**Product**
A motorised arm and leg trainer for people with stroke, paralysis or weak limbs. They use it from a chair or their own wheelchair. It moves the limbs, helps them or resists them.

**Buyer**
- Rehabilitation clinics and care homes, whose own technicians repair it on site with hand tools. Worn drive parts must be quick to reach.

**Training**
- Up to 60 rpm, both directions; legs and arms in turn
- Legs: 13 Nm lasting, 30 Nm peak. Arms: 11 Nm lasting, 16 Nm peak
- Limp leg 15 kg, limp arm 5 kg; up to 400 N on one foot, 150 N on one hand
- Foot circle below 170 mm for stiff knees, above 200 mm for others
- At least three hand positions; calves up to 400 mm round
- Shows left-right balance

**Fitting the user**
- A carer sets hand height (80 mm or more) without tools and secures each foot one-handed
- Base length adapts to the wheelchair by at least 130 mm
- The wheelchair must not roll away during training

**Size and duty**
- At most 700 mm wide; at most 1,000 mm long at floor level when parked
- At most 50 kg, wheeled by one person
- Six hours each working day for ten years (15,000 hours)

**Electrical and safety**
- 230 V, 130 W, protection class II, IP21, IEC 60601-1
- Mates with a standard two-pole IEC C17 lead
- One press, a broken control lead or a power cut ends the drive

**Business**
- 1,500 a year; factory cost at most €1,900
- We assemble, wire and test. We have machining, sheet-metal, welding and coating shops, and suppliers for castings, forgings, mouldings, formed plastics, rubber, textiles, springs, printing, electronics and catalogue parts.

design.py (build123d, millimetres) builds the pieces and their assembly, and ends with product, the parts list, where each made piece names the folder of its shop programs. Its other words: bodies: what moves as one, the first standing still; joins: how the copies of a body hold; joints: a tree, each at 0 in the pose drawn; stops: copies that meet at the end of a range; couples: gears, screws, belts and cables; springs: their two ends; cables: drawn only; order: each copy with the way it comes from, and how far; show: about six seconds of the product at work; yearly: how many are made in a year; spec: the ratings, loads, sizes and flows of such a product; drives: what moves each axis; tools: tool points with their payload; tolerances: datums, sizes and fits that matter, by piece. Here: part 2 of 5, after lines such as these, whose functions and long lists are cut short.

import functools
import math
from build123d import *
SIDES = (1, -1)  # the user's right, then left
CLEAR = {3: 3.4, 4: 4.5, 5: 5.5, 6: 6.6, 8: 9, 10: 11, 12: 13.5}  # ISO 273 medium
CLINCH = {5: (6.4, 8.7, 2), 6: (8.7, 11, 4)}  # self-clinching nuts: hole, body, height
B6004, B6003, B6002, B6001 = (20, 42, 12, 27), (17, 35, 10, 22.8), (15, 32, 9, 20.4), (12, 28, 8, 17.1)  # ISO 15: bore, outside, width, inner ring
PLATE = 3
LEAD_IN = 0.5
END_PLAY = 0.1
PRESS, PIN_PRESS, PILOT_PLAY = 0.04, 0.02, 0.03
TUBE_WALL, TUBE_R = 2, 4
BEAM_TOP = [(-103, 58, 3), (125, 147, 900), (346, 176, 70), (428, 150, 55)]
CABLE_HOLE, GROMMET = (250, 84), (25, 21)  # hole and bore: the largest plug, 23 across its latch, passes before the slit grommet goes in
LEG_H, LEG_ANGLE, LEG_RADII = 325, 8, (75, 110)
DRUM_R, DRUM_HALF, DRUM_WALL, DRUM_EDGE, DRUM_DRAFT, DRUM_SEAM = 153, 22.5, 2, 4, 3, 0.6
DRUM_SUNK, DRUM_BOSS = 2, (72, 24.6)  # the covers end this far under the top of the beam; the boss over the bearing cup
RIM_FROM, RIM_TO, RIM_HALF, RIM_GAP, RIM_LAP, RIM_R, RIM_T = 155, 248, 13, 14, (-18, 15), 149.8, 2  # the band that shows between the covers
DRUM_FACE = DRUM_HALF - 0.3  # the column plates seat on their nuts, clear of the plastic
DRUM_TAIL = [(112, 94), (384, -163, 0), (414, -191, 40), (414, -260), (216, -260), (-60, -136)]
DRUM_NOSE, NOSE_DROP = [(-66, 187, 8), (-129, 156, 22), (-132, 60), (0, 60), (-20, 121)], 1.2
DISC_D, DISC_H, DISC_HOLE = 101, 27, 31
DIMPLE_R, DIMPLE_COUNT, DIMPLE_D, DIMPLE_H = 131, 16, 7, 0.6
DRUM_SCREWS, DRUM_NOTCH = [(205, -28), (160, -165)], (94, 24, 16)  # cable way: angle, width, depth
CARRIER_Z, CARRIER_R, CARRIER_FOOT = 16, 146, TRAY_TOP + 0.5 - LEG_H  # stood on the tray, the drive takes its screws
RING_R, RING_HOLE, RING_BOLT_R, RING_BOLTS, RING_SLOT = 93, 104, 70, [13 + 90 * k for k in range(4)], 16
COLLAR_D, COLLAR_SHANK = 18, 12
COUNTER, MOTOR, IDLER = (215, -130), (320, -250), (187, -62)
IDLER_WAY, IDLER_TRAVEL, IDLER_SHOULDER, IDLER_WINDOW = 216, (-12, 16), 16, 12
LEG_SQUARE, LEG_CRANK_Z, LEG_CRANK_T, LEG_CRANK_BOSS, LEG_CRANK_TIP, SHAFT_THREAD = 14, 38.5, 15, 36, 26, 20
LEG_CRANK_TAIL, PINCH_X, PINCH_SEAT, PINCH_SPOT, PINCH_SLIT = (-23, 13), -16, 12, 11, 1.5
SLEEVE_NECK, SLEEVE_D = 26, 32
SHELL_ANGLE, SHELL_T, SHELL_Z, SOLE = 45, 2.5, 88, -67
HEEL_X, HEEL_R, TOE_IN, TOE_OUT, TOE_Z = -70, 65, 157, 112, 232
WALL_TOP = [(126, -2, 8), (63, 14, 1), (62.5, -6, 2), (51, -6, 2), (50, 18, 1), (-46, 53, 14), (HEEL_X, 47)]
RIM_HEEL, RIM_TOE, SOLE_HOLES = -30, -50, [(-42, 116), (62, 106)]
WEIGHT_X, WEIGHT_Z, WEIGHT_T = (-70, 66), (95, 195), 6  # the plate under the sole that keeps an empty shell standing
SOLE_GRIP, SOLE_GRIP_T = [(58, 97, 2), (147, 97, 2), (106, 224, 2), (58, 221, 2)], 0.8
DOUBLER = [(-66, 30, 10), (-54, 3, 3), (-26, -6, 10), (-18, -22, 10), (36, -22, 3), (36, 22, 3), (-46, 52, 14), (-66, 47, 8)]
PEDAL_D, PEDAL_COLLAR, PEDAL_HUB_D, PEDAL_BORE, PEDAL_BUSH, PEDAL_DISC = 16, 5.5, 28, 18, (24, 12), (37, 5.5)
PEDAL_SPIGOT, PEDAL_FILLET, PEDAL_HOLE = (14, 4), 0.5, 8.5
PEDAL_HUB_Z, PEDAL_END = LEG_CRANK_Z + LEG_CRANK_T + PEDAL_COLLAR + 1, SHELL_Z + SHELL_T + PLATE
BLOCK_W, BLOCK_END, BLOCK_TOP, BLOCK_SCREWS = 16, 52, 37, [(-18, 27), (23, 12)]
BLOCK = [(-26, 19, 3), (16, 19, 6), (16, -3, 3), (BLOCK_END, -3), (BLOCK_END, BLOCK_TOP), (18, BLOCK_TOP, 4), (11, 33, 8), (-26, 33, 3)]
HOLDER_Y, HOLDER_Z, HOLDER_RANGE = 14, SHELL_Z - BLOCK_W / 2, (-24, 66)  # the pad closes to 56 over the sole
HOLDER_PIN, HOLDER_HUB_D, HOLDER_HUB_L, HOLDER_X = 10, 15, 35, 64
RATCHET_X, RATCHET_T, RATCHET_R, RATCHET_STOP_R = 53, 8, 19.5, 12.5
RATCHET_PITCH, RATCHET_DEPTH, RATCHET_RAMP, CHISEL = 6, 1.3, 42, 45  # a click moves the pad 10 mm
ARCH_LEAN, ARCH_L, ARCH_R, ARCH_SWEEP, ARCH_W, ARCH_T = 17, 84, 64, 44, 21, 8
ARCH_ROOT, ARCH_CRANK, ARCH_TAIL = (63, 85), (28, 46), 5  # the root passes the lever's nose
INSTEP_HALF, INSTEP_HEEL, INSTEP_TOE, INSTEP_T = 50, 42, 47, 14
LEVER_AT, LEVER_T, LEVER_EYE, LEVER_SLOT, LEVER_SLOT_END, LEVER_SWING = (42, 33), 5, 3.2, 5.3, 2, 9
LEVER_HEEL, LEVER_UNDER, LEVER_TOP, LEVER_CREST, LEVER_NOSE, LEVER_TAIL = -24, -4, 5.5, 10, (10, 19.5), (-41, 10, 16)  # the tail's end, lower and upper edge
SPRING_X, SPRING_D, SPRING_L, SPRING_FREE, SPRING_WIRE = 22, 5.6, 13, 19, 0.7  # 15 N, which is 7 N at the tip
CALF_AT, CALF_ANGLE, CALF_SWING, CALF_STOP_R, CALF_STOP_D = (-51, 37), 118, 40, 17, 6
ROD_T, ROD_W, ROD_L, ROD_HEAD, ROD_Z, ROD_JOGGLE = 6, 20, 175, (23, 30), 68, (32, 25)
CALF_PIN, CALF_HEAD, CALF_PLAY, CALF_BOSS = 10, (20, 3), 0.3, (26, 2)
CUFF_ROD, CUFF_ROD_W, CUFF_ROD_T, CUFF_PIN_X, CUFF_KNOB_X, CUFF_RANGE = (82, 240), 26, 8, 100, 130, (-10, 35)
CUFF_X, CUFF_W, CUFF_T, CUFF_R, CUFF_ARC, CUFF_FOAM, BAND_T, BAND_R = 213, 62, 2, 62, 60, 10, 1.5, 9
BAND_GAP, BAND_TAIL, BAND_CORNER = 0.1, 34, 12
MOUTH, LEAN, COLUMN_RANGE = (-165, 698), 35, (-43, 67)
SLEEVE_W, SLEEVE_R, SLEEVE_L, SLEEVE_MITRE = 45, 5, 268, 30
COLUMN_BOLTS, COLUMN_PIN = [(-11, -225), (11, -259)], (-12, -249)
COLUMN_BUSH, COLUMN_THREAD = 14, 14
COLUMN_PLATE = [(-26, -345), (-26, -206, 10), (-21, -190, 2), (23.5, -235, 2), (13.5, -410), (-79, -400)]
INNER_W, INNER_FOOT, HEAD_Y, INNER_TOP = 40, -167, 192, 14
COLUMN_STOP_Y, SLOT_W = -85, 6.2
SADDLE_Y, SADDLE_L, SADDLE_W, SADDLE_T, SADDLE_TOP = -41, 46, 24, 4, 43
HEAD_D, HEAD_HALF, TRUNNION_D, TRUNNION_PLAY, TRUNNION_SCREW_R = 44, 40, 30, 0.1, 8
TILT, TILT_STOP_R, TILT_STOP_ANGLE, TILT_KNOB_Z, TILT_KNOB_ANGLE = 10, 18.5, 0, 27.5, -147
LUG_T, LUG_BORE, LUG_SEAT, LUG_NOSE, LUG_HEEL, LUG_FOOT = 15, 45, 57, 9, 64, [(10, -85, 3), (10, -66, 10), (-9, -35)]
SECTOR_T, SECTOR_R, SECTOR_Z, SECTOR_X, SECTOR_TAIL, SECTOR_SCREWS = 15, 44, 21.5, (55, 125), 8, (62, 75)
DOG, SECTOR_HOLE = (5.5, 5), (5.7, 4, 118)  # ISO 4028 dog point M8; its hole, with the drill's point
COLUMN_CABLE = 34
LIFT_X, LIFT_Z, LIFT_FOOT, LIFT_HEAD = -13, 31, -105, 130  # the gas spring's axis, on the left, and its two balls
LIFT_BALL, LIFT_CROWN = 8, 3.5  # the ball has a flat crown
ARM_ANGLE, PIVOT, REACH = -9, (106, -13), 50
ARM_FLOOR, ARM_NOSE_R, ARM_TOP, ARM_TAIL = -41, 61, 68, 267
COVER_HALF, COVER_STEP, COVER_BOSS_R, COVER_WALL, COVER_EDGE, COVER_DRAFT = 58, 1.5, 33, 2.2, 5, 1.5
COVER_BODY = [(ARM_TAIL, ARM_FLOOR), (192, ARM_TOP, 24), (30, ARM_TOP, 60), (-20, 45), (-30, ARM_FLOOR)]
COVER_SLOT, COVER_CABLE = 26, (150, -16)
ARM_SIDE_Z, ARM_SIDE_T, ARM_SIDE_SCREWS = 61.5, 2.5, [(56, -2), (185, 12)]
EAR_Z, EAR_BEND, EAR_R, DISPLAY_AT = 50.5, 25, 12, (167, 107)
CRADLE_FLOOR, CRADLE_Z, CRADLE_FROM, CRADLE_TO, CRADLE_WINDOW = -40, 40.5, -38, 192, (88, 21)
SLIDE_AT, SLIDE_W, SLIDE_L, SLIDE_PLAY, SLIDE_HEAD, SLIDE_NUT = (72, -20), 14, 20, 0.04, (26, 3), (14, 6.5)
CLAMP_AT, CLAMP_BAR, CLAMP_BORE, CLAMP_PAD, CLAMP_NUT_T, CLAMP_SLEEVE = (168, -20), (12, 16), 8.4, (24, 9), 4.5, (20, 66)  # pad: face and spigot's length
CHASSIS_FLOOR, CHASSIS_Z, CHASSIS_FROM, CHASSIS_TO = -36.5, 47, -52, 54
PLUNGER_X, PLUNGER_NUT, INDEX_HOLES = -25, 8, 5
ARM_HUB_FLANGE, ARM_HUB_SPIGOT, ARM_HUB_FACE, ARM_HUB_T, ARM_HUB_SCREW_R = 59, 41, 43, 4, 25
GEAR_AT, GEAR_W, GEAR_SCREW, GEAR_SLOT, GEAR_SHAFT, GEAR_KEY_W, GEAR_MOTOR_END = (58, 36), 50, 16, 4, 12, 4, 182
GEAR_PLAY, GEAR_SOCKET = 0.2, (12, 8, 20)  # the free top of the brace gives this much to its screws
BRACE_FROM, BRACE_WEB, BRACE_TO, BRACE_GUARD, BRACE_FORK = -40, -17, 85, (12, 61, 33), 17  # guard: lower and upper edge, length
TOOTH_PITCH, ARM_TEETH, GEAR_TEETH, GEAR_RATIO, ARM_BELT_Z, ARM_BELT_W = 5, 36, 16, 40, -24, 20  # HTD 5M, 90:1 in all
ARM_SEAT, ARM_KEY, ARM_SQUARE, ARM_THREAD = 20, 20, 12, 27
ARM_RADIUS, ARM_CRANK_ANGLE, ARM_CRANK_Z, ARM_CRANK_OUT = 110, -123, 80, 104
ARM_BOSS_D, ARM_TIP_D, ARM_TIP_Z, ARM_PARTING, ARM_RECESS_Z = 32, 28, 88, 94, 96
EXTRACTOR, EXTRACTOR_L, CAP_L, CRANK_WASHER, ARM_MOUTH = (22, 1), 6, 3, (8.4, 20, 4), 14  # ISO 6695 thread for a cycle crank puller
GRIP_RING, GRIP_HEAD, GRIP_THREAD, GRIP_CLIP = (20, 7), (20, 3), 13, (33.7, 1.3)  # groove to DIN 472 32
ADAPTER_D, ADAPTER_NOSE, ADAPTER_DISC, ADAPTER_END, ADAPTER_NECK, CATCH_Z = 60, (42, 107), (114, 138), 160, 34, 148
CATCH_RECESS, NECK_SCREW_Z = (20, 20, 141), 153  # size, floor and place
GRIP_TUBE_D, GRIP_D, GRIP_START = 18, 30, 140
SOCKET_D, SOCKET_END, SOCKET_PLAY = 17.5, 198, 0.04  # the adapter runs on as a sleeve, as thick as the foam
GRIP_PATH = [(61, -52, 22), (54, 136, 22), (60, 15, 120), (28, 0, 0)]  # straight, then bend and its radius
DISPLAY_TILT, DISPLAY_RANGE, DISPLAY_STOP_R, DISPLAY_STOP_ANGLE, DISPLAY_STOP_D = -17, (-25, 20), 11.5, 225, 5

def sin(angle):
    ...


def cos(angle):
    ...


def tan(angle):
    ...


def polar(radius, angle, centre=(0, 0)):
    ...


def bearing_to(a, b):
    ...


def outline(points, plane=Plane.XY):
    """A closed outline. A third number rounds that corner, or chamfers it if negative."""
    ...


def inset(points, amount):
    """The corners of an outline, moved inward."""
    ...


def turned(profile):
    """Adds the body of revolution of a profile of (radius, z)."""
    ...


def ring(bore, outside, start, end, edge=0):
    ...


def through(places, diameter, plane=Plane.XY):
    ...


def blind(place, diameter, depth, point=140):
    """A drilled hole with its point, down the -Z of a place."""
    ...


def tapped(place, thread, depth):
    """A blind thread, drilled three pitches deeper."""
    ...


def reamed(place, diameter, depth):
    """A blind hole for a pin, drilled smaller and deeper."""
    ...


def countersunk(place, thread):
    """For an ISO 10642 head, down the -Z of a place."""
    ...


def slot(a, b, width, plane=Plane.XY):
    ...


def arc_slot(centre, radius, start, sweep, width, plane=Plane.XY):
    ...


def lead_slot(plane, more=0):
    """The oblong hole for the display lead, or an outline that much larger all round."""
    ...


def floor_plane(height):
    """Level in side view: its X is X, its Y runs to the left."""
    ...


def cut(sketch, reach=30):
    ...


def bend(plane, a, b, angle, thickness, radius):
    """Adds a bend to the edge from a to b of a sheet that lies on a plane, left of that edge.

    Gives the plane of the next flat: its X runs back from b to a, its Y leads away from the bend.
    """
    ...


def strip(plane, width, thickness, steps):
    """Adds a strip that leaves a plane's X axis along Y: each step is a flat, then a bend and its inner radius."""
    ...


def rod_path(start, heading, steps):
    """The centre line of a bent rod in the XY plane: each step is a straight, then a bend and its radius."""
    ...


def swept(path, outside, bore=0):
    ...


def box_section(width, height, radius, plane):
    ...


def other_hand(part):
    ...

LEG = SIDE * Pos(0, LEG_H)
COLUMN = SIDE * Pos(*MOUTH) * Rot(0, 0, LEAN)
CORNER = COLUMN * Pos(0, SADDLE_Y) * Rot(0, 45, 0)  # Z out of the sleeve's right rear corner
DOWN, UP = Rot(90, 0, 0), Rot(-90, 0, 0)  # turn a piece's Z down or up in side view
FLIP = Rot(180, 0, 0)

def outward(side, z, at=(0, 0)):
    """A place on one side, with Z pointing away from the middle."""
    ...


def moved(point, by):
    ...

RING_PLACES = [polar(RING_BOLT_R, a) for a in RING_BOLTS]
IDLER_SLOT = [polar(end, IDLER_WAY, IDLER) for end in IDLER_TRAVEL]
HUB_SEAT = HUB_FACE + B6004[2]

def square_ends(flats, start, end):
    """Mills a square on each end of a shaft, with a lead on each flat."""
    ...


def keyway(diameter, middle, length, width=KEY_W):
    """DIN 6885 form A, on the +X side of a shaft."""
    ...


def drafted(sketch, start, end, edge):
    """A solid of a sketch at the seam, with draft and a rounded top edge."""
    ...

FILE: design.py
@functools.cache
def drum_body(wall=0):
    """The right drum cover as a solid, or the room inside it, running on past the seam and the lower edge."""
    top, below = DRUM_FACE - wall, -4
    with BuildSketch() as plan:
        Circle(DRUM_R - wall)
        add(outline(inset([p for p in DRUM_TAIL if p[2:] != (0,)], wall)))
        fillet([v for v in plan.vertices() if abs(math.hypot(v.X, v.Y) - DRUM_R + wall) < 0.01], 80 + wall)
    with BuildPart() as part:
        add(drafted(plan.sketch, below, top, DRUM_EDGE - wall))
        add(drafted(outline(inset(DRUM_NOSE, wall)), below, top - NOSE_DROP, DRUM_EDGE - wall))
        for place, size, height in (((0, 0), DISC_D, DISC_H), (COUNTER, *DRUM_BOSS)):
            profile = [(0, 10), (size / 2 + 0.7 - wall, 10), (size / 2 - wall, height - wall, 3.5 - wall), (0, height - wall)]
            revolve(outline(profile, Plane.XZ).moved(Pos(*place)), Axis.Z.located(Pos(*place)))
        with Locations((0, 0, top)), PolarLocations(DIMPLE_R, DIMPLE_COUNT, 180 / DIMPLE_COUNT):
            Cone(DIMPLE_D / 2 - 1.5, DIMPLE_D / 2, DIMPLE_H, align=(Align.CENTER, Align.CENTER, Align.MAX), mode=Mode.SUBTRACT)
        sunk = DRUM_FACE - DRUM_WALL - CARRIER_Z - PLATE
        with Locations(*((*p, top) for p in DRUM_SCREWS)):
            Cone(6 + wall / 3, 8.5 + wall / 3, sunk, align=(Align.CENTER, Align.CENTER, Align.MAX), mode=Mode.SUBTRACT)
    return part.part


def drum_waste():
    """What is trimmed off the foot of a cover, so that it lifts over the beam's side."""
    top = [(x, y - LEG_H - DRUM_SUNK, radius) for x, y, radius in BEAM_TOP]
    return outline([(top[0][0], -LEG_H), (top[-1][0], -LEG_H), top[-1][:2], *top[-2:0:-1], top[0][:2]])


@functools.cache
def make_right_drum_cover():
    angle, width, depth = DRUM_NOTCH
    with BuildPart() as part:
        add(drum_body())
        split(bisect_by=Plane.XY.offset(DRUM_SEAM / 2))
        cut(drum_waste())
        add(drum_body(DRUM_WALL), mode=Mode.SUBTRACT)
        cut(arc_slot((0, 0), RIM_R + 1, RIM_FROM, RIM_TO - RIM_FROM, RIM_GAP), RIM_HALF)
        through([(0, 0)], DISC_HOLE)
        through(RING_PLACES, COLLAR_D + 1)
        through(DRUM_SCREWS, CLEAR[3])
        cut(slot(*IDLER_SLOT, IDLER_WINDOW))
        with Locations(polar(DRUM_R, angle)):
            Hole(width / 2, depth)
    return part.part


def make_left_drum_cover():
    return other_hand(make_right_drum_cover())


RIM_START = RIM_FROM - 5


def make_rim_band():
    """It is glued into the left cover, and the right one laps over it."""
    low, high = RIM_LAP
    with BuildPart() as part:
        revolve(outline([(RIM_R - RIM_T, low), (RIM_R, low), (RIM_R, high), (RIM_R - RIM_T, high)], Plane.XZ), Axis.Z, RIM_FROM + RIM_TO - 2 * RIM_START)
    return part.part


def make_column_plate():
    """Drawn from the mouth of the sleeve."""
    axis = tuple((COLUMN.inverse() * LEG).position)[:2]
    with BuildPart() as part:
        with BuildSketch() as plan:
            add(outline(COLUMN_PLATE))
            with Locations(axis):
                Circle(RING_R)
            fillet(plan.vertices().sort_by_distance((COLUMN_PLATE[0][0], axis[1] + 77, 0))[0], 26)
        extrude(amount=PLATE)
        through([axis], RING_HOLE)
        for angle in RING_BOLTS:
            cut(arc_slot(axis, RING_BOLT_R, angle - LEAN - RING_SLOT / 2, RING_SLOT, CLEAR[8]))
        through(COLUMN_BOLTS, CLEAR[8])
        through([COLUMN_PIN], CLEAR[5])
    return part.part


def make_crank_sleeve():
    bore = B6004[0] / 2 + 0.1
    with BuildPart() as part:
        turned([(bore, HUB_SEAT), (SLEEVE_NECK / 2, HUB_SEAT, -LEAD_IN), (SLEEVE_NECK / 2, DISC_H + 1.5), (SLEEVE_D / 2, DISC_H + 1.5, -LEAD_IN), (SLEEVE_D / 2, LEG_CRANK_Z, -LEAD_IN), (bore, LEG_CRANK_Z)])
    return part.part


def leg_crank_blank():
    with BuildPart() as part:
        flank = math.degrees(math.asin((LEG_CRANK_BOSS - LEG_CRANK_TIP) / 2 / LEG_RADII[1]))
        tip, (tail, half) = (LEG_RADII[1], 0), LEG_CRANK_TAIL
        with BuildSketch():
            with BuildLine():
                boss = CenterArc((0, 0), LEG_CRANK_BOSS / 2, 90 - flank, 180 + 2 * flank)
                end = CenterArc(tip, LEG_CRANK_TIP / 2, flank - 90, 180 - 2 * flank)
                Line(boss @ 1, end @ 0)
                Line(end @ 1, boss @ 0)
            make_face()
            add(outline([(0, -half), (0, half), (tail, half, 2), (tail, -half, 2)]))
            Rectangle(LEG_SQUARE, LEG_SQUARE, mode=Mode.SUBTRACT)
        extrude(amount=LEG_CRANK_T)
    return part.part


PINCH = Pos(PINCH_X, PINCH_SEAT, LEG_CRANK_T / 2) * UP


def make_leg_crank():
    """It slides on to its square by hand, and a screw draws its slit tail shut."""
    with BuildPart() as part:
        add(leg_crank_blank())
        with Locations(*((r, 0, LEG_CRANK_T) for r in LEG_RADII)):
            CounterBoreHole(4, PEDAL_SPIGOT[0] / 2, PEDAL_SPIGOT[1])
        with Locations(PINCH):
            Cylinder(PINCH_SPOT / 2, LEG_CRANK_BOSS / 2, align=(Align.CENTER, Align.CENTER, Align.MIN), mode=Mode.SUBTRACT)
            Hole(CLEAR[6] / 2, PINCH_SEAT)
            Hole(3, LEG_CRANK_BOSS)
        cut(slot((0, 0), (-LEG_CRANK_BOSS, 0), PINCH_SLIT))
    return part.part


# ---------------------------------------------------------------- pedals, foot shells and foot holders

PEDAL_SEAT = LEG_CRANK_Z + LEG_CRANK_T
PEDAL_TIP = PEDAL_END + 1.3


def make_pedal_axle():
    """A long screw through the disc draws its collar against the crank, in either hole; the spigot takes the shear, so no thread carries the foot."""
    bore, journal, spigot, start, top = PEDAL_HOLE / 2, PEDAL_D / 2 - 0.025, PEDAL_SPIGOT[0] / 2 - 0.025, PEDAL_SEAT - PEDAL_SPIGOT[1] + 0.3, PEDAL_SEAT + PEDAL_COLLAR
    with BuildPart() as part:
        turned([(bore, start), (spigot, start, -LEAD_IN), (spigot, PEDAL_SEAT), (LEG_CRANK_TIP / 2, PEDAL_SEAT, -0.3), (LEG_CRANK_TIP / 2, top, -0.3),
                (journal, top, PEDAL_FILLET), (journal, PEDAL_TIP, -LEAD_IN), (bore, PEDAL_TIP)])
    return part.part


def make_pedal_hub():
    with BuildPart() as part:
        ring(PEDAL_BORE, PEDAL_HUB_D, PEDAL_HUB_Z, PEDAL_END, LEAD_IN)
    return part.part


def make_pedal_disc():
    with BuildPart() as part:
        turned([(0, 0), (PEDAL_DISC[0] / 2, 0), (PEDAL_DISC[0] / 2, PEDAL_DISC[1], -2), (0, PEDAL_DISC[1])])
        countersunk(Pos(0, 0, PEDAL_DISC[1]), 8)
    return part.part


CALF_STOP = polar(CALF_STOP_R, CALF_ANGLE + 180 - CALF_SWING / 2, CALF_AT)
HEEL_Z = SHELL_Z + HEEL_R


@functools.cache
def make_right_foot_shell():
    """Inner wall, sole and outer rim, bent from one blank."""
    wall, fold = Plane.XY.offset(SHELL_Z), SOLE + 2 * SHELL_T
    with BuildPart() as part:
        extrude(outline([(HEEL_X, fold), (TOE_IN, fold), *WALL_TOP], wall), SHELL_T)
        through([(0, 0)], PEDAL_HUB_D + 0.3)
        through(BLOCK_SCREWS, CLEAR[5])
        through([CALF_AT], CLEAR[6])
        through([CALF_STOP], CALF_STOP_D + 0.2)
        sole = bend(wall, (HEEL_X, fold), (TOE_IN, fold), 90, SHELL_T, SHELL_T)

        def on_sole(x, z):
            return TOE_IN - x, z - SHELL_Z - 2 * SHELL_T

        heel, inside = on_sole(HEEL_X, HEEL_Z), HEEL_R - SHELL_T
        rim = on_sole(HEEL_X, SHELL_Z + 2 * HEEL_R - 2 * SHELL_T), on_sole(TOE_OUT, TOE_Z)
        with BuildSketch(sole):
            with BuildLine():
                Polyline(rim[0], rim[1], (0, 0), (heel[0], 0))
                slit = CenterArc(heel, inside - SHELL_T, -90, 35)
                seam = CenterArc(heel, inside, -55, 130)
                Line(slit @ 1, seam @ 0)
                Line(seam @ 1, rim[0])
            make_face()
            with Locations(*(on_sole(*p) for p in SOLE_HOLES)):
                Circle(3, mode=Mode.SUBTRACT)
        extrude(amount=SHELL_T)
        side, length = bend(sole, *rim, 90, SHELL_T, SHELL_T), math.dist(*rim)
        extrude(outline([(0, 0), (length - 0.2, 0), (length - 0.2, RIM_HEEL - fold), (0, RIM_TOE - fold, 4)], side), SHELL_T)
    return part.part


def make_left_foot_shell():
    return other_hand(make_right_foot_shell())


@functools.cache
def make_right_heel_band():
    """Half a ring, drawn about its own axis, whose top falls from the inner wall to the outer rim."""
    high, drop = WALL_TOP[-1][1], WALL_TOP[-1][1] - RIM_HEEL
    blades = [outline([(HEEL_R - 8, top), (HEEL_R + 8, top), (HEEL_R + 8, top + 100), (HEEL_R - 8, top + 100)]).rotate(Axis.Y, 90 + a)
              for a in range(-15, 200, 15) for top in [high - drop * (0.75 * a / 180 + 0.25 * sin(a / 2))]]
    with BuildPart() as part:
        revolve(outline([(HEEL_R - SHELL_T, SOLE), (HEEL_R, SOLE), (HEEL_R, high + 5), (HEEL_R - SHELL_T, high + 5)]).rotate(Axis.Y, 90), Axis.Y, 180)
        loft(blades, mode=Mode.SUBTRACT)
    return part.part


def make_left_heel_band():
    return other_hand(make_right_heel_band())


def make_doubler():
    with BuildPart() as part:
        extrude(outline(DOUBLER), PLATE)
        through([(0, 0)], PEDAL_HUB_D + 0.3)
        through(BLOCK_SCREWS, CLEAR[5])
        through([CALF_AT], CLEAR[6])
        through([CALF_STOP], CALF_STOP_D + 0.2)
    return part.part


def make_calf_boss():
    with BuildPart() as part:
        ring(CLEAR[6], CALF_BOSS[0], 0, CALF_BOSS[1])
    return part.part


def make_sole_weight():
    """Plug welded through the holes in the sole. It balances the calf support, so that an empty shell hangs heel down, ready for the foot."""
    with BuildPart() as part:
        with BuildSketch():
            RectangleRounded(WEIGHT_X[1] - WEIGHT_X[0], WEIGHT_Z[1] - WEIGHT_Z[0], 6)
        extrude(amount=WEIGHT_T)
    return part.part


def make_sole_grip():
    with BuildPart() as part:
        extrude(outline(SOLE_GRIP), SOLE_GRIP_T)
    return part.part


LEVER_FLOOR = LEVER_AT[1] + LEVER_HEEL * sin(LEVER_SWING) + LEVER_UNDER * cos(LEVER_SWING)
SPRING_SEAT = LEVER_AT[1] + LEVER_UNDER - SPRING_L
LEVER_SILL = (LEVER_AT[0] - 1, LEVER_AT[1] + LEVER_UNDER - 0.4)  # before the pivot the slot is shallow, so that its walls bear the nose
HOLDER_SEAT, HOLDER_THREAD, STOP_PIN_DEPTH, TILT_PIN_DEPTH = 5, 20, 11, 10


def make_holder_block():
    """The shoulder of the holder's pin stands in a close seat, so that its thread isn't bent."""
    end, top = Location(Plane.YZ.offset(BLOCK_END)), floor_plane(BLOCK_TOP)
    with BuildPart() as part:
        extrude(outline(BLOCK), BLOCK_W / 2, both=True)
        for reach, floor in ((BLOCK_END + 5, LEVER_SILL[1]), (LEVER_SILL[0], LEVER_FLOOR)):
            extrude(slot((LEVER_SLOT_END, 0), (reach, 0), LEVER_SLOT, top), floor - BLOCK_TOP, mode=Mode.SUBTRACT)
        through(BLOCK_SCREWS, 5)
        through([LEVER_AT], 3 - PIN_PRESS)
        tapped(end * Pos(HOLDER_Y, 0), 8, HOLDER_THREAD)
        with Locations(end * Pos(HOLDER_Y, 0)):
            Hole(HOLDER_PIN / 2, HOLDER_SEAT)
        reamed(end * Pos(HOLDER_Y - RATCHET_STOP_R, 0), 4 - PIN_PRESS, STOP_PIN_DEPTH)
        with Locations(Pos(SPRING_X, BLOCK_TOP) * UP):
            Hole(3, BLOCK_TOP - SPRING_SEAT)
    return part.part


RATCHET_FLANK = LEVER_T / 2 + 0.05
RATCHET_ROOT = math.sqrt(RATCHET_R ** 2 - RATCHET_FLANK ** 2) - RATCHET_DEPTH


def ratchet_blank():
    """The lever's chisel lies in the gap at the top; the upright flanks keep the holder from opening, and the ramps let it click shut."""
    (shut, wide), rise = HOLDER_RANGE, RATCHET_DEPTH + 0.2
    gap = outline([(RATCHET_FLANK, RATCHET_ROOT), (RATCHET_FLANK, RATCHET_ROOT + rise), (RATCHET_FLANK - rise / tan(RATCHET_RAMP), RATCHET_ROOT + rise)])
    with BuildPart() as part:
        with BuildSketch():
            Circle(RATCHET_R)
            for angle in range(shut, wide + 1, RATCHET_PITCH):
                add(gap.rotate(Axis.Z, -angle), mode=Mode.SUBTRACT)
        extrude(amount=RATCHET_T)
        through([(0, 0)], HOLDER_HUB_D + 0.2)
    return part.part


def holder_stop_slot():
    shut, wide = HOLDER_RANGE
    return arc_slot((0, 0), RATCHET_STOP_R, -90 - wide, wide - shut, 4.2)


def make_ratchet_wheel():
    with BuildPart() as part:
        add(ratchet_blank())
        cut(holder_stop_slot())
    return part.part


def make_holder_hub():
    with BuildPart() as part:
        ring(HOLDER_PIN, HOLDER_HUB_D, 0, HOLDER_HUB_L - 2 * END_PLAY, 0.3)
    return part.part


@functools.cache
def make_right_holder_arm():
    """Drawn about the centre of its arch: the straight comes along X from the hub, and the toes lie toward -Z."""
    flat, half, tail = floor_plane(ARCH_R), ARCH_W / 2, -ARCH_L - ARCH_TAIL
    (heel, toe), (start, end) = (x - HOLDER_X for x in ARCH_ROOT), (x - ARCH_L for x in ARCH_CRANK)
    with BuildPart() as part:
        extrude(outline([(tail, heel, 2), (start, heel, 20), (end, -half, 20), (0, -half), (0, half), (end, half, 20), (start, toe, 20), (tail, toe, 2)], flat), ARCH_T)
        bend(flat, (0, -half), (0, half), -ARCH_SWEEP, ARCH_T, ARCH_R)
    return part.part


def make_left_holder_arm():
    return other_hand(make_right_holder_arm())


def saddle(section, wing):
    """A section of (radius, z), carried round the arch, upright on Y, and straight on from both its ends."""
    end = outline(section, Plane.XZ).rotate(Axis.Z, 90 - ARCH_SWEEP / 2)
    with BuildPart() as part:
        revolve(end, Axis.Z, ARCH_SWEEP)
        extrude(end, wing, dir=(*polar(1, -ARCH_SWEEP / 2), 0))
        extrude(end.rotate(Axis.Z, ARCH_SWEEP), wing, dir=(*polar(1, 180 + ARCH_SWEEP / 2), 0))
    return part.part


@functools.cache
def make_instep_pad():
    """Its toe end lies toward -Z; it falls toward the toes and has a ribbed underside."""
    seat, inner = ARCH_W / 2 + 1, ARCH_R - INSTEP_T
    heel = [(ARCH_R, seat), (ARCH_R + 6, seat + 1, 1.5), (ARCH_R + 7, 24, 30), (ARCH_R + 12, INSTEP_HEEL, 4), (inner + 12, INSTEP_HEEL, 4), (inner + 2, 20, 30)]
    toe = [(inner - 2, -20, 30), (inner - 6, -INSTEP_TOE, 4), (ARCH_R - 5, -INSTEP_TOE, 5), (ARCH_R + 5, -seat - 1, 1), (ARCH_R, -seat)]
    plan = [(INSTEP_HALF - 28, -INSTEP_TOE - 1, 24), (INSTEP_HALF, -4, 40), (INSTEP_HALF, INSTEP_HEEL + 1, 14)]
    with BuildPart() as part:
        add(saddle(heel + toe, INSTEP_HALF))
        extrude(outline(plan + [(-x, *rest) for x, *rest in plan[::-1]], Plane.XZ), -2 * ARCH_R, mode=Mode.INTERSECT)
        for angle, along in ((11, 0), (ARCH_SWEEP / 2, 17)):
            with Locations(*(Rot(0, 0, -s * angle) * Pos(s * along, inner - 6.5) * Rot(-14, 0, 0) for s in SIDES)):
                Hole(10, 60)
    return part.part


CHISEL_Y = HOLDER_Y + RATCHET_ROOT + 0.03 - LEVER_AT[1]


def lever_blank():
    (step, nose), (end, low, high) = LEVER_NOSE, LEVER_TAIL
    with BuildPart() as part:
        extrude(outline([(nose, CHISEL_Y), (nose, LEVER_CREST, 4), (2, LEVER_CREST, 10), (-9, LEVER_TOP, 10), (-19, LEVER_TOP, 5), (-28, high, 5), (end, high, 2), (end, low, 2),
                         (-31, low, 3), (LEVER_HEEL, LEVER_UNDER), (step, LEVER_UNDER, 1), (step, CHISEL_Y)]), LEVER_T / 2, both=True)
        through([(0, 0)], LEVER_EYE)
    return part.part


def make_right_release_lever():
    """The underside of its nose is ground to a chisel, whose flat side faces the foot."""
    (step, nose), half = LEVER_NOSE, LEVER_T / 2
    with BuildPart() as part:
        add(lever_blank())
        extrude(outline([(CHISEL_Y, half), (CHISEL_Y, -half), (CHISEL_Y + LEVER_T / tan(CHISEL), -half)], Plane.YZ.offset(step)), nose - step, dir=(1, 0, 0), mode=Mode.SUBTRACT)
    return part.part


def make_left_release_lever():
    return other_hand(make_right_release_lever())


def make_lever_spring():
    with BuildPart() as part:
        ring(SPRING_D - 2 * SPRING_WIRE, SPRING_D, 0, SPRING_L)
    return part.part


# ---------------------------------------------------------------- calf supports

ROD_HEAD_Z = SHELL_Z - CALF_PLAY / 2 - ROD_T
CUFF_SLOT = (CUFF_PIN_X + CUFF_RANGE[0], CUFF_KNOB_X + CUFF_RANGE[1])
CUFF_Z, BAND_BACK = ROD_Z + ROD_T + CUFF_ROD_T, ROD_Z - 1


def joggle(offset, angle, thickness, radius):
    """The flat between the two bends of a joggle, and how far the whole joggle runs on."""
    flat = (offset - (2 * radius + thickness) * (1 - cos(angle))) / sin(angle)
    return flat, flat * cos(angle) + (2 * radius + thickness) * sin(angle)


def make_calf_rod():
    (start, angle), (tail, width) = ROD_JOGGLE, ROD_HEAD
    flat, run = joggle(ROD_HEAD_Z - ROD_Z, angle, ROD_T, ROD_T)
    head, rest = Plane.XY.offset(ROD_HEAD_Z), ROD_L - start - run
    with BuildPart() as part:
        with BuildSketch(head):
            Circle(tail)
            Rectangle(3 * tail, width, mode=Mode.INTERSECT)
            add(outline([(0, -width / 2), (start - 9, -width / 2, 4), (start - 3, -ROD_W / 2, 2), (start, -ROD_W / 2), (start, ROD_W / 2), (start - 3, ROD_W / 2, 2), (start - 9, width / 2, 4), (0, width / 2)]))
        extrude(amount=ROD_T)
        through([(0, 0)], CALF_PIN + 0.3)
        cut(arc_slot((0, 0), CALF_STOP_R, 180 - CALF_SWING / 2, CALF_SWING, CALF_STOP_D + 0.2, head))
        blade = strip(bend(head, (start, -ROD_W / 2), (start, ROD_W / 2), -angle, ROD_T, ROD_T), ROD_W, ROD_T, [(flat, angle, ROD_T)])
        extrude(outline([(0, 0), (ROD_W, 0), (ROD_W, rest, 8), (0, rest, 8)], blade), ROD_T)
        cut(slot((CUFF_SLOT[0], 0), (CUFF_SLOT[1], 0), SLOT_W, Plane.XY.offset(ROD_Z)))
    return part.part


def make_calf_pin():
    head = SHELL_Z - ROD_T - CALF_PLAY
    with BuildPart() as part:
        turned([(3, head - CALF_HEAD[1]), (CALF_HEAD[0] / 2, head - CALF_HEAD[1], -1), (CALF_HEAD[0] / 2, head), (CALF_PIN / 2, head), (CALF_PIN / 2, SHELL_Z, -0.3), (3, SHELL_Z)])
    return part.part


def make_cuff_rod():
    half = CUFF_ROD_W / 2
    with BuildPart() as part:
        extrude(outline([(CUFF_ROD[0], -half, 3), (CUFF_ROD[1], -half, 3), (CUFF_ROD[1], half, 3), (CUFF_ROD[0], half, 3)]), CUFF_ROD_T)
        through([(CUFF_PIN_X, 0)], 6 - PIN_PRESS)
        through([(CUFF_KNOB_X, 0)], 6)
    return part.part


def cuff_layer(z, thickness, width, steps):
    """A strip that runs round the calf both ways from the middle of the rod."""
    with BuildPart() as part:
        strip(Plane((-width / 2, 0, z)), width, thickness, steps)
        mirror(about=Plane.XZ)
    return part.part


def make_cuff_shell():
    return cuff_layer(CUFF_Z, CUFF_T, CUFF_W - 4, [(CUFF_ROD_W / 2, CUFF_ARC, CUFF_R - CUFF_T)])


def make_cuff_pad():
    return cuff_layer(CUFF_Z + CUFF_T, CUFF_FOAM, CUFF_W + 8, [(CUFF_ROD_W / 2, CUFF_ARC, CUFF_R - CUFF_T - CUFF_FOAM)])


def make_cuff_band():
    """Hook-and-loop tape that grips itself, 570 long. Round the empty cuff it makes a turn and two thirds; round a calf of 450 its ends still overlap by 50."""
    knee, tuck, lap, fold = 10, 4, BAND_T + BAND_GAP, 180 - CUFF_ARC
    span, rise = CUFF_Z + CUFF_R - BAND_BACK - knee, CUFF_R - knee
    slant = math.degrees(math.acos(rise / span))
    front = CUFF_ROD_W / 2 + (CUFF_R - BAND_R) * sin(CUFF_ARC) + tuck * cos(CUFF_ARC)
    wing, climb = [(CUFF_ROD_W / 2, slant, knee), (span * sin(slant), CUFF_ARC - slant, CUFF_R)], lap / (1 + cos(CUFF_ARC))
    second_turn = [(2 * front - climb * sin(CUFF_ARC), fold, BAND_R + lap), (tuck, CUFF_ARC - slant, CUFF_R + lap), (span * sin(slant), slant, knee + lap), (CUFF_ROD_W, slant, knee + lap)]
    with BuildPart() as part:
        strip(Plane((CUFF_W / 2, 0, BAND_BACK - BAND_T), (-1, 0, 0), (0, 0, 1)), CUFF_W, BAND_T, [*wing, (tuck, fold, BAND_R), (front, 0, 0)])
        tail = strip(Plane((-CUFF_W / 2, 0, BAND_BACK - BAND_T)), CUFF_W, BAND_T, [*wing, (tuck, fold, BAND_R + climb), *second_turn])
        extrude(outline([(0, 0), (CUFF_W, 0), (CUFF_W, BAND_TAIL, -BAND_CORNER), (0, BAND_TAIL, -BAND_CORNER)], tail), BAND_T)
    return part.part


# ---------------------------------------------------------------- column

def corner_reach(width, radius):
    """From the axis of a square tube to the crown of its corner."""
    return (width / 2 - radius) * math.sqrt(2) + radius


ALONG_COLUMN = Plane.ZX
COLUMN_SLOT = (COLUMN_STOP_Y - COLUMN_RANGE[1], COLUMN_STOP_Y - COLUMN_RANGE[0])


def make_column_sleeve():
    with BuildPart() as part:
        extrude(box_section(SLEEVE_W, SLEEVE_W, SLEEVE_R, ALONG_COLUMN), -SLEEVE_L - SLEEVE_W)
        split(bisect_by=Plane((0, -SLEEVE_L, 0), z_dir=(sin(SLEEVE_MITRE), cos(SLEEVE_MITRE), 0)))
        through(COLUMN_BOLTS, COLUMN_BUSH + 0.25)
        through([COLUMN_PIN], CLEAR[5])
        with Locations((0, COLUMN_STOP_Y, -SLEEVE_W / 2)):
            Hole(CLEAR[6] / 2, 5)
        with Locations(COLUMN.inverse() * CORNER * Pos(0, 0, corner_reach(SLEEVE_W, SLEEVE_R))):
            Hole(CLEAR[10] / 2, 12)
    return part.part


def make_column_bush():
    """Welded through the sleeve and dressed flush. Each column plate has its own screws, so that one holds the column while the other is off."""
    with BuildPart() as part:
        ring(0, COLUMN_BUSH, -SLEEVE_W / 2, SLEEVE_W / 2, 1.5)
        for s in SIDES:
            tapped(outward(s, SLEEVE_W / 2), 8, COLUMN_THREAD)
    return part.part


def make_clamp_saddle():
    """A channel that stands astride the sleeve's corner."""
    web, flat = Plane((0, 0, SADDLE_TOP - SADDLE_T)), SADDLE_W / 2 - SADDLE_T
    leg = SADDLE_TOP - 2 * SADDLE_T - (SLEEVE_W / math.sqrt(2) - SADDLE_W / 2)
    with BuildPart() as part:
        with BuildSketch(web):
            Rectangle(2 * flat, SADDLE_L)
        extrude(amount=SADDLE_T)
        through([(0, 0)], CLEAR[10])
        for s in SIDES:
            flange = bend(web, (s * flat, -s * SADDLE_L / 2), (s * flat, s * SADDLE_L / 2), -90, SADDLE_T, SADDLE_T)
            extrude(outline([(0, 0), (SADDLE_L, 0), (SADDLE_L, leg, 2), (0, leg, 2)], flange), SADDLE_T)
    return part.part


def make_inner_column():
    with BuildPart() as part:
        extrude(box_section(INNER_W, INNER_W, TUBE_R, ALONG_COLUMN.offset(INNER_FOOT)), HEAD_Y - INNER_TOP - INNER_FOOT)
        through([(0, HEAD_Y)], HEAD_D)
        cut(slot((0, COLUMN_SLOT[0]), (0, COLUMN_SLOT[1]), SLOT_W, Plane.XY.offset(-INNER_W / 2)), 5)
        with Locations(Plane.YZ.offset(INNER_W / 2)), Locations((HEAD_Y - COLUMN_CABLE, 0)):
            Hole(GROMMET[0] / 2, 5)
    return part.part


def spring_post(face):
    """Drawn from its ball, on which an end of the gas spring snaps."""
    foot = face - LIFT_Z
    with BuildPart() as part:
        Sphere(LIFT_BALL / 2)
        split(bisect_by=Plane.XY.offset(LIFT_CROWN), keep=Keep.BOTTOM)
        ring(0, 5, foot, 0)
        ring(0, 8, foot, -5.5)
    return part.part


def make_lower_spring_post():
    """Welded to the sleeve; its ball is masked from the paint."""
    return spring_post(SLEEVE_W / 2)


def make_upper_spring_post():
    """Welded to the inner column."""
    return spring_post(INNER_W / 2)


TILT_KNOB = Pos(0, 0, TILT_KNOB_Z) * Rot(0, 0, TILT_KNOB_ANGLE) * Rot(0, 90, 0)
TILT_STOP = polar(TILT_STOP_R, TILT_STOP_ANGLE)


def make_column_head(bore=TRUNNION_D):
    mouth = LEAD_IN + (TRUNNION_D - bore) / 2
    with BuildPart() as part:
        turned([(bore / 2, -HEAD_HALF, -mouth), (HEAD_D / 2, -HEAD_HALF, -LEAD_IN), (HEAD_D / 2, HEAD_HALF, -LEAD_IN), (bore / 2, HEAD_HALF, -mouth)])
        reamed(Pos(*TILT_STOP, -HEAD_HALF) * FLIP, 4 - PIN_PRESS, TILT_PIN_DEPTH)
    return part.part


def make_tilt_lug():
    """Drawn from the tilt axis. It is welded to the column's side, and is the nut of the tilt knob."""
    seat = polar(LUG_SEAT, TILT_KNOB_ANGLE)
    nose, heel = polar(LUG_NOSE, TILT_KNOB_ANGLE - 90, seat), polar(LUG_HEEL, TILT_KNOB_ANGLE + 90, seat)
    with BuildPart() as part:
        extrude(outline([(*nose, 2), (*heel, 6), *LUG_FOOT, polar(-20, TILT_KNOB_ANGLE, nose)]), LUG_T)
        through([(0, 0)], 2 * LUG_BORE)
        with Locations(Pos(0, 0, -INNER_W / 2) * TILT_KNOB * Pos(0, 0, LUG_SEAT)):
            Hole(4, LUG_SEAT - LUG_BORE + 2)
    return part.part


SECTOR_STEPS = [TILT_KNOB_ANGLE + LEAN - ARM_ANGLE + k * TILT for k in (-1, 0, 1)]

TILT_TIP = SECTOR_R - SECTOR_HOLE[1] - 0.35


def make_tilt_sector():
    """Screwed under the cradle. The knob's dog point enters one of three holes, and is tightened on its floor."""
    (front, rear), top, tail = SECTOR_X, CRADLE_FLOOR, CRADLE_FLOOR - SECTOR_TAIL
    with BuildPart() as part:
        with BuildSketch():
            with Locations(PIVOT):
                Circle(SECTOR_R)
            add(outline([(front, top), (front, tail, 3), (PIVOT[0], tail), (PIVOT[0], top)]))
            add(outline([(front, top), (front, top - SECTOR_R), (rear, top - SECTOR_R), (rear, top)]), mode=Mode.INTERSECT)
        extrude(amount=SECTOR_T)
        through([(x, -SECTOR_T / 2) for x in SECTOR_SCREWS], 5, floor_plane(top))
        for angle in SECTOR_STEPS:
            blind(Pos(*polar(SECTOR_R, angle, PIVOT), TILT_KNOB_Z - SECTOR_Z) * Rot(0, 0, angle) * Rot(0, 90, 0), *SECTOR_HOLE)
    return part.part


TRUNNION_SCREWS = [(0, s * TRUNNION_SCREW_R) for s in SIDES]


def make_trunnion():
    with BuildPart() as part:
        ring(0, TRUNNION_D - TRUNNION_PLAY, -CRADLE_Z, CRADLE_Z, LEAD_IN)
        for s in SIDES:
            for place in TRUNNION_SCREWS:
                tapped(outward(s, CRADLE_Z, place), 5, 10)
    return part.part


# ---------------------------------------------------------------- arm unit

def channel(floor, inside, start, end, walls, thickness=PLATE):
    """Adds the bends and walls of a channel along X whose floor is already there. Its walls' outline begins and ends at the bend."""
    fold = floor + 2 * thickness
    for s in SIDES:
        wall = Plane.XY.offset(inside if s > 0 else -inside - thickness)
        extrude(outline([(start, fold), (end, fold), *walls], wall), thickness)
        bend(wall, (start, fold), (end, fold), -90 * s, thickness, thickness)


def make_cradle():
    start, flat, floor = SLIDE_AT[0] - 11, CRADLE_Z - PLATE, floor_plane(CRADLE_FLOOR)
    near, half = CRADLE_WINDOW
    with BuildPart() as part:
        extrude(outline([(CRADLE_FROM, -flat + 3, 10), (start - 4, -flat + 3), (start, -flat), (CRADLE_TO, -flat), (CRADLE_TO, flat), (start, flat), (start - 4, flat - 3), (CRADLE_FROM, flat - 3, 10)], floor), PLATE)
        channel(CRADLE_FLOOR, CRADLE_Z, start, CRADLE_TO, [(CRADLE_TO, -18, 4), (181, -5, 10), (150, -5, 20), (128, 9, 14), (84, 9, 12), (start, -10, 8)])
        extrude(outline([(near, -half, 3), (CRADLE_TO, -half), (CRADLE_TO, half), (near, half, 3)], floor), PLATE, mode=Mode.SUBTRACT)
        through([(PLUNGER_X, 0)], 10.3, floor)
        through([(x, -SECTOR_Z - SECTOR_T / 2) for x in SECTOR_SCREWS], CLEAR[5], floor)
        through([SLIDE_AT], CLEAR[8])
        through([CLAMP_AT], CLAMP_BAR[0] + 0.1)
        through([moved(PIVOT, p) for p in TRUNNION_SCREWS], CLEAR[5])
        cut(arc_slot(PIVOT, TILT_STOP_R, TILT_STOP_ANGLE + LEAN - ARM_ANGLE - TILT, 2 * TILT, 4.2, Plane.XY.offset(-CRADLE_Z)), 5)
    return part.part


CRADLE_OUT, WALL_OUT = CRADLE_Z + PLATE, CHASSIS_Z + PLATE
SLIDE_NECK = WALL_OUT + 0.3
SLIDE_END = SLIDE_NECK + SLIDE_HEAD[1]


def make_cradle_bar():
    """It stands between the walls of the cradle, so that the reach clamp squeezes solid metal from end to end."""
    with BuildPart() as part:
        ring(*CLAMP_BAR, -CRADLE_Z, CRADLE_Z, LEAD_IN)
    return part.part


def make_slide_pad():
    """It fills the gap between cradle and chassis; its spigot carries the bar."""
    (face, length), spigot, bore = CLAMP_PAD, CLAMP_BAR[0] / 2 - 0.05, CLAMP_BORE / 2
    with BuildPart() as part:
        turned([(bore, CRADLE_OUT - length), (spigot, CRADLE_OUT - length, -LEAD_IN), (spigot, CRADLE_OUT), (face / 2, CRADLE_OUT), (face / 2, CHASSIS_Z, -LEAD_IN), (bore, CHASSIS_Z)])
    return part.part


def slide_block(start, neck, end):
    """A round head on a neck whose two flats run in a slot of the chassis."""
    with BuildPart() as part:
        turned([(0, start), (SLIDE_L / 2, start, -0.3), (SLIDE_L / 2, neck), (SLIDE_HEAD[0] / 2, neck), (SLIDE_HEAD[0] / 2, end, -0.3), (0, end)])
        with BuildSketch(Plane.XY.offset(start)):
            Circle(SLIDE_L)
            Rectangle(2 * SLIDE_L, SLIDE_W - SLIDE_PLAY, mode=Mode.SUBTRACT)
        extrude(amount=neck - start, mode=Mode.SUBTRACT)
    return part.part


def make_slide_bush():
    """Screwed tight against the wall of the cradle."""
    with BuildPart() as part:
        add(slide_block(CRADLE_OUT, SLIDE_NECK, SLIDE_END))
        countersunk(Pos(0, 0, SLIDE_END), 8)
    return part.part


CLAMP_NECK, CLAMP_WAY = CHASSIS_Z + 0.3, CLAMP_SLEEVE[0] + 2


def make_clamp_nut():
    with BuildPart() as part:
        add(slide_block(CLAMP_NECK, WALL_OUT, WALL_OUT + CLAMP_NUT_T))
        through([(0, 0)], 8)
    return part.part


def make_clamp_sleeve():
    """It reaches in through the left side and the cover, and presses the chassis on to its pad."""
    (outside, end), bore = CLAMP_SLEEVE, CLAMP_BORE / 2
    with BuildPart() as part:
        turned([(bore, CLAMP_NECK), (SLIDE_W / 2, CLAMP_NECK, -0.3), (SLIDE_W / 2, WALL_OUT), (outside / 2, WALL_OUT), (outside / 2, end, -LEAD_IN), (bore, end)])
    return part.part


def slide_slot(place, width):
    """As long as a slide block and its travel."""
    with BuildSketch() as sketch:
        with Locations((place[0] + REACH / 2, place[1])):
            RectangleRounded(REACH + SLIDE_L + 0.2 + width - SLIDE_W, width, 3)
    return sketch.sketch


def clamp_way(z):
    """The slot that the clamp's sleeve passes, on the left."""
    return slot(CLAMP_AT, moved(CLAMP_AT, (REACH, 0)), CLAMP_WAY, Plane.XY.offset(-z))


ARM_HUB_SCREWS = [polar(ARM_HUB_SCREW_R, 120 * k) for k in range(3)]
GEAR_LINE = bearing_to((0, 0), GEAR_AT)
GEAR_SCREWS = [moved(GEAR_AT, (x * GEAR_SCREW, y * GEAR_SCREW)) for x in SIDES for y in SIDES]
ARM_HUB_SEAT = ARM_HUB_FACE + B6003[2]
GEAR_FACE = CHASSIS_Z - GEAR_W
BRACE_Z = GEAR_FACE - GEAR_PLAY - PLATE


def gear_slots(plane):
    """The gearmotor slides in them to tension the arm belt."""
    for place in GEAR_SCREWS:
        cut(slot(polar(-GEAR_SLOT / 2, GEAR_LINE, place), polar(GEAR_SLOT / 2, GEAR_LINE, place), CLEAR[5], plane), 5)


def make_chassis(guide=SLIDE_W):
    """Its front slots are milled to fit the slide bushes; its tails are clamped."""
    flat, fold, floor = CHASSIS_Z - PLATE, CHASSIS_FLOOR + 2 * PLATE, floor_plane(CHASSIS_FLOOR)
    with BuildPart() as part:
        extrude(outline([(CHASSIS_FROM, -flat), (CHASSIS_TO, -flat), (CHASSIS_TO, flat), (CHASSIS_FROM, flat)], floor), PLATE)
        channel(CHASSIS_FLOOR, CHASSIS_Z, CHASSIS_FROM, CHASSIS_TO,
                [(CHASSIS_TO + 4, fold, 0), (CHASSIS_TO + 8, fold - 5), (254, fold - 5, 5), (214, 24, 10), (98, 34, 20), (84, 61, 6), (32, 61, 6), (10, 36, 20), (CHASSIS_FROM, 36, 36)])
        with Locations(floor), Locations(*((PLUNGER_X + k * REACH / (INDEX_HOLES - 1), 0) for k in range(INDEX_HOLES))):
            Hole(2.6, 5)
        through([(0, 0)], ARM_HUB_SPIGOT)
        through(ARM_HUB_SCREWS, 3)
        through(ARM_SIDE_SCREWS, CLINCH[5][0])
        cut(slide_slot(SLIDE_AT, guide), 60)
        cut(slide_slot(CLAMP_AT, SLIDE_W + 0.3), 60)
        gear_slots(Plane.XY.offset(CHASSIS_Z))
        cut(outline([(-14, 70), (33, 9, 8), (84, 9, 8), (134, 70)], Plane.XY.offset(-CHASSIS_Z)), 5)  # way in for the key
    return part.part


def make_motor_brace():
    """Welded on the chassis floor, it holds the gearmotor next to its pulley; its flange guards the belt."""
    (low, high, length), foot = BRACE_GUARD, CHASSIS_FLOOR + PLATE
    with BuildPart() as part:
        extrude(outline([(BRACE_FROM, foot), (CHASSIS_TO, foot), (58, -2, 12), (72, low, 12), (BRACE_TO, low), (BRACE_TO, high), (33, high, 6), (22, BRACE_WEB, 12), (BRACE_FROM, BRACE_WEB, 8)]), PLATE)
        cut(slot(GEAR_AT, (GEAR_AT[0], high + BRACE_FORK), BRACE_FORK))
        gear_slots(Plane.XY)
        guard = bend(Plane.XY, (BRACE_TO, low), (BRACE_TO, high), -90, PLATE, PLATE)
        extrude(outline([(0, 0), (high - low, 0), (high - low, length, 4), (0, length, 4)], guard), PLATE)
    return part.part


def make_side_spacer():
    with BuildPart() as part:
        ring(CLEAR[5], 10, CHASSIS_Z + PLATE, ARM_SIDE_Z)
    return part.part


def make_arm_hub():
    bore, seat, wall, spigot = B6003[1] / 2, ARM_HUB_SEAT + END_PLAY, CHASSIS_Z + PLATE, ARM_HUB_SPIGOT / 2 - 0.02
    with BuildPart() as part:
        turned([(bore, ARM_HUB_FACE, -LEAD_IN), (spigot, ARM_HUB_FACE, -LEAD_IN), (spigot, wall), (ARM_HUB_FLANGE / 2, wall), (ARM_HUB_FLANGE / 2, wall + ARM_HUB_T + 0.5, -LEAD_IN),
                (bore - 2.5, wall + ARM_HUB_T + 0.5), (bore - 2.5, seat), (bore, seat)])
        through(ARM_HUB_SCREWS, CLEAR[3])
    return part.part


ARM_SHAFT_END, ARM_SQUARE_Z = ARM_RECESS_Z - 1, ARM_CRANK_Z - 1


def make_arm_shaft():
    seat, corner, middle = B6003[0] / 2, B6003[0] / 2 - 0.6, ARM_SEAT / 2
    half = [(middle, ARM_HUB_FACE, -0.3), (seat, ARM_HUB_FACE), (seat, ARM_SQUARE_Z, -0.4), (corner, ARM_SQUARE_Z), (corner, ARM_SHAFT_END, -LEAD_IN), (0, ARM_SHAFT_END)]
    with BuildPart() as part:
        turned([(r, -z, *edge) for r, z, *edge in half[::-1]] + half)
        square_ends(ARM_SQUARE + PRESS, ARM_SQUARE_Z, ARM_SHAFT_END)
        keyway(ARM_SEAT, ARM_BELT_Z, ARM_KEY)
        for s in SIDES:
            tapped(outward(s, ARM_SHAFT_END), 8, ARM_THREAD)
    return part.part


def make_arm_sleeve():
    with BuildPart() as part:
        ring(B6003[0] + 0.2, 22, ARM_HUB_SEAT, ARM_CRANK_Z, 0.3)
    return part.part


def forged_boss(x, diameter, start, end, edge):
    """A round boss with draft to both sides of the parting."""
    radius = diameter / 2
    profile = [(0, start), (radius - (ARM_PARTING - start) * tan(4), start, edge), (radius, ARM_PARTING), (radius - (end - ARM_PARTING) * tan(4), end, edge), (0, end)]
    revolve(outline(profile, Plane.XZ.shift_origin((x, 0, 0))), Axis((x, 0, 0), (0, 0, 1)))


def arm_crank_forging():
    def section(x, width, depth):
        side = [(width / 2 - depth / 2 * tan(6), ARM_PARTING - depth / 2, 3.5), (width / 2, ARM_PARTING), (width / 2 - depth / 2 * tan(6), ARM_PARTING + depth / 2, 3.5)]
        return outline(side + [(-y, *rest) for y, *rest in side[::-1]], Plane.YZ.offset(x))

    with BuildPart() as part:
        forged_boss(0, ARM_BOSS_D, ARM_CRANK_Z, ARM_CRANK_OUT, 2)
        forged_boss(ARM_RADIUS, ARM_TIP_D, ARM_TIP_Z, ARM_CRANK_OUT, 2)
        loft([section(0, 18, 13), section(ARM_RADIUS, 15, 12)], ruled=True)
    return part.part


def make_arm_crank():
    """Its long screw has 11 mm of thread before the press begins, and draws it on; a puller in the thread of the recess takes it off."""
    size, pitch = EXTRACTOR
    with BuildPart() as part:
        add(arm_crank_forging())
        with Locations((0, 0, ARM_CRANK_OUT)):
            Hole((size - pitch) / 2, ARM_CRANK_OUT - ARM_RECESS_Z)
            Hole(size / 2, EXTRACTOR_L)
        with Locations(Pos(0, 0, ARM_CRANK_Z) * FLIP):
            CounterSinkHole(ARM_SQUARE / 2, ARM_MOUTH / 2, counter_sink_angle=90)
        with BuildSketch():
            Rectangle(ARM_SQUARE, ARM_SQUARE)
        extrude(amount=ARM_CRANK_OUT, mode=Mode.SUBTRACT)
        through([(ARM_RADIUS, 0)], B6002[0] + PILOT_PLAY)
    return part.part


def make_crank_cap():
    """A soft, domed plug that is pushed into the puller's thread."""
    plug, rim = EXTRACTOR[0] / 2 + 0.15, ARM_BOSS_D / 2 - 2
    with BuildPart() as part:
        turned([(0, 5), (rim * 0.55, 4.6, 18), (rim, 1.6, 1.2), (rim + 0.05, 0), (plug, 0), (plug, -CAP_L, -0.3), (plug - 1.4, -CAP_L), (plug - 1.55, 1.8, 1), (rim * 0.4, 3, 8), (0, 3.1)])
    return part.part


GRIP_BEARINGS = [ARM_CRANK_OUT + GRIP_RING[1] + k * (GRIP_RING[1] + B6002[2]) for k in range(2)]
GRIP_SEAT, SKIN_START = GRIP_BEARINGS[1] + B6002[2], SOCKET_END + 0.5
GRIP_GROOVE = (GRIP_BEARINGS[0] - END_PLAY - GRIP_CLIP[1], GRIP_BEARINGS[0] - END_PLAY)


def make_grip_axle():
    """A plain pin with no shoulder where it bends. A screw from behind the crank draws its head, both bearings and their rings tight against the crank's bare face."""
    seat, start, top = B6002[0] / 2, ARM_TIP_Z + 1, GRIP_SEAT + GRIP_HEAD[1]
    with BuildPart() as part:
        turned([(0, start), (seat, start, -LEAD_IN), (seat, GRIP_SEAT), (GRIP_HEAD[0] / 2, GRIP_SEAT), (GRIP_HEAD[0] / 2, top, -LEAD_IN), (0, top)])
        tapped(Pos(0, 0, start) * FLIP, 8, GRIP_THREAD)
    return part.part


def make_grip_ring():
    with BuildPart() as part:
        ring(B6002[0] + 0.1, GRIP_RING[0], 0, GRIP_RING[1], 0.2)
    return part.part


def make_grip_adapter():
    """The tube lies in a reamed socket, over three diameters long. The catch on -X locks it, and the screw on +X takes up what play is left."""
    (back, front), (nose, start), bore, socket = ADAPTER_DISC, ADAPTER_NOSE, B6002[1] / 2, SOCKET_D / 2
    seat, floor = GRIP_SEAT + END_PLAY, GRIP_SEAT + GRIP_HEAD[1] + 0.6
    groove = [(bore, GRIP_GROOVE[1]), (GRIP_CLIP[0] / 2, GRIP_GROOVE[1]), (GRIP_CLIP[0] / 2, GRIP_GROOVE[0]), (bore, GRIP_GROOVE[0])]
    with BuildPart() as part:
        turned([(bore, start, -LEAD_IN), (nose / 2, start, -1), (nose / 2, back), (ADAPTER_D / 2, back, 6), (ADAPTER_D / 2, front, 8), (ADAPTER_NECK / 2, front + 5),
                (ADAPTER_NECK / 2, ADAPTER_END, 1.5), (GRIP_D / 2, ADAPTER_END), (GRIP_D / 2, SOCKET_END, -0.3), (socket, SOCKET_END, -LEAD_IN),
                (socket, floor), (bore - 3, floor), (bore - 3, seat), (bore, seat), *groove])
        for x, z, size, depth in ((-ADAPTER_NECK / 2, CATCH_Z, 8, ADAPTER_NECK / 2), (ADAPTER_NECK / 2, NECK_SCREW_Z, 5, ADAPTER_NECK / 2), (-ADAPTER_D / 2, CATCH_RECESS[2], CATCH_RECESS[0], ADAPTER_D / 2 - CATCH_RECESS[1])):
            with Locations(Plane.YZ.offset(x)), Locations((0, z)):
                Hole(size / 2, depth)
    return part.part


def make_grip_tube():
    """It starts along X, where it is ground to fit its socket, and is bent in the XY plane."""
    with BuildPart() as part:
        swept(rod_path((GRIP_START, 0), 0, GRIP_PATH), GRIP_TUBE_D, GRIP_TUBE_D - 2 * TUBE_WALL)
        with BuildSketch(Plane.YZ.offset(GRIP_START)):
            Circle(GRIP_TUBE_D)
            Circle((SOCKET_D - SOCKET_PLAY) / 2, mode=Mode.SUBTRACT)
        extrude(amount=SKIN_START - GRIP_START, mode=Mode.SUBTRACT)
        through([(CATCH_Z, 0)], 5.2)
    return part.part


def cover_block(profile, half, wall):
    """A part of the arm cover: a side view, between two drafted faces."""
    foot = ARM_FLOOR - 20
    with BuildPart() as part:
        extrude(profile, 80, both=True)
        for s in SIDES:
            split(bisect_by=Plane((0, ARM_FLOOR, s * (half - wall)), z_dir=(0, -sin(COVER_DRAFT), -s * cos(COVER_DRAFT))))
        sides = part.faces().sort_by(Axis.Z)
        edges = [e for face in (sides[0], sides[-1]) for e in face.edges() if e.center().Y > foot + 5]
        fillet(edges, COVER_EDGE - wall)
    return part.part


def arch(radius):
    """A round top over flanks that lean in by the draft."""
    foot, lean = ARM_FLOOR - 20, COVER_DRAFT
    with BuildSketch() as sketch:
        with BuildLine():
            top = CenterArc((0, 0), radius, lean, 180 - 2 * lean)
            heel = radius / cos(lean) - foot * tan(lean)
            Polyline(top @ 1, (-heel, foot), (heel, foot), top @ 0)
        make_face()
    return sketch.sketch


@functools.cache
def cover_body(wall=0):
    """The arm cover as a solid, or the room inside it, running on past its lower edge."""
    (tail, low), crown = COVER_BODY[0], COVER_BODY[1]
    body = [(tail + 20 * (tail - crown[0]) / (crown[1] - low), low - 20), *COVER_BODY[1:-1], (COVER_BODY[-1][0], low - 20)]
    with BuildPart() as part:
        add(cover_block(outline(inset(body, wall)), COVER_HALF, wall))
        add(cover_block(arch(ARM_NOSE_R - wall), COVER_HALF + COVER_STEP, wall))
        add(cover_block(arch(COVER_BOSS_R + 3 - wall), COVER_HALF + 2 * COVER_STEP, wall))
    return part.part


@functools.cache
def make_arm_cover():
    with BuildPart() as part:
        add(cover_body())
        split(bisect_by=Plane.ZX.offset(ARM_FLOOR))
        add(cover_body(COVER_WALL), mode=Mode.SUBTRACT)
        cut(slot((0, 0), (0, ARM_FLOOR - 20), COVER_SLOT), 80)
        through(ARM_SIDE_SCREWS, 10.5)
        cut(clamp_way(COVER_HALF), 6)
        cut(lead_slot(Plane(Pos(COVER_CABLE[0], ARM_TOP, COVER_CABLE[1]) * UP)), 6)
    return part.part


DISPLAY_STOP = polar(DISPLAY_STOP_R, DISPLAY_STOP_ANGLE, DISPLAY_AT)
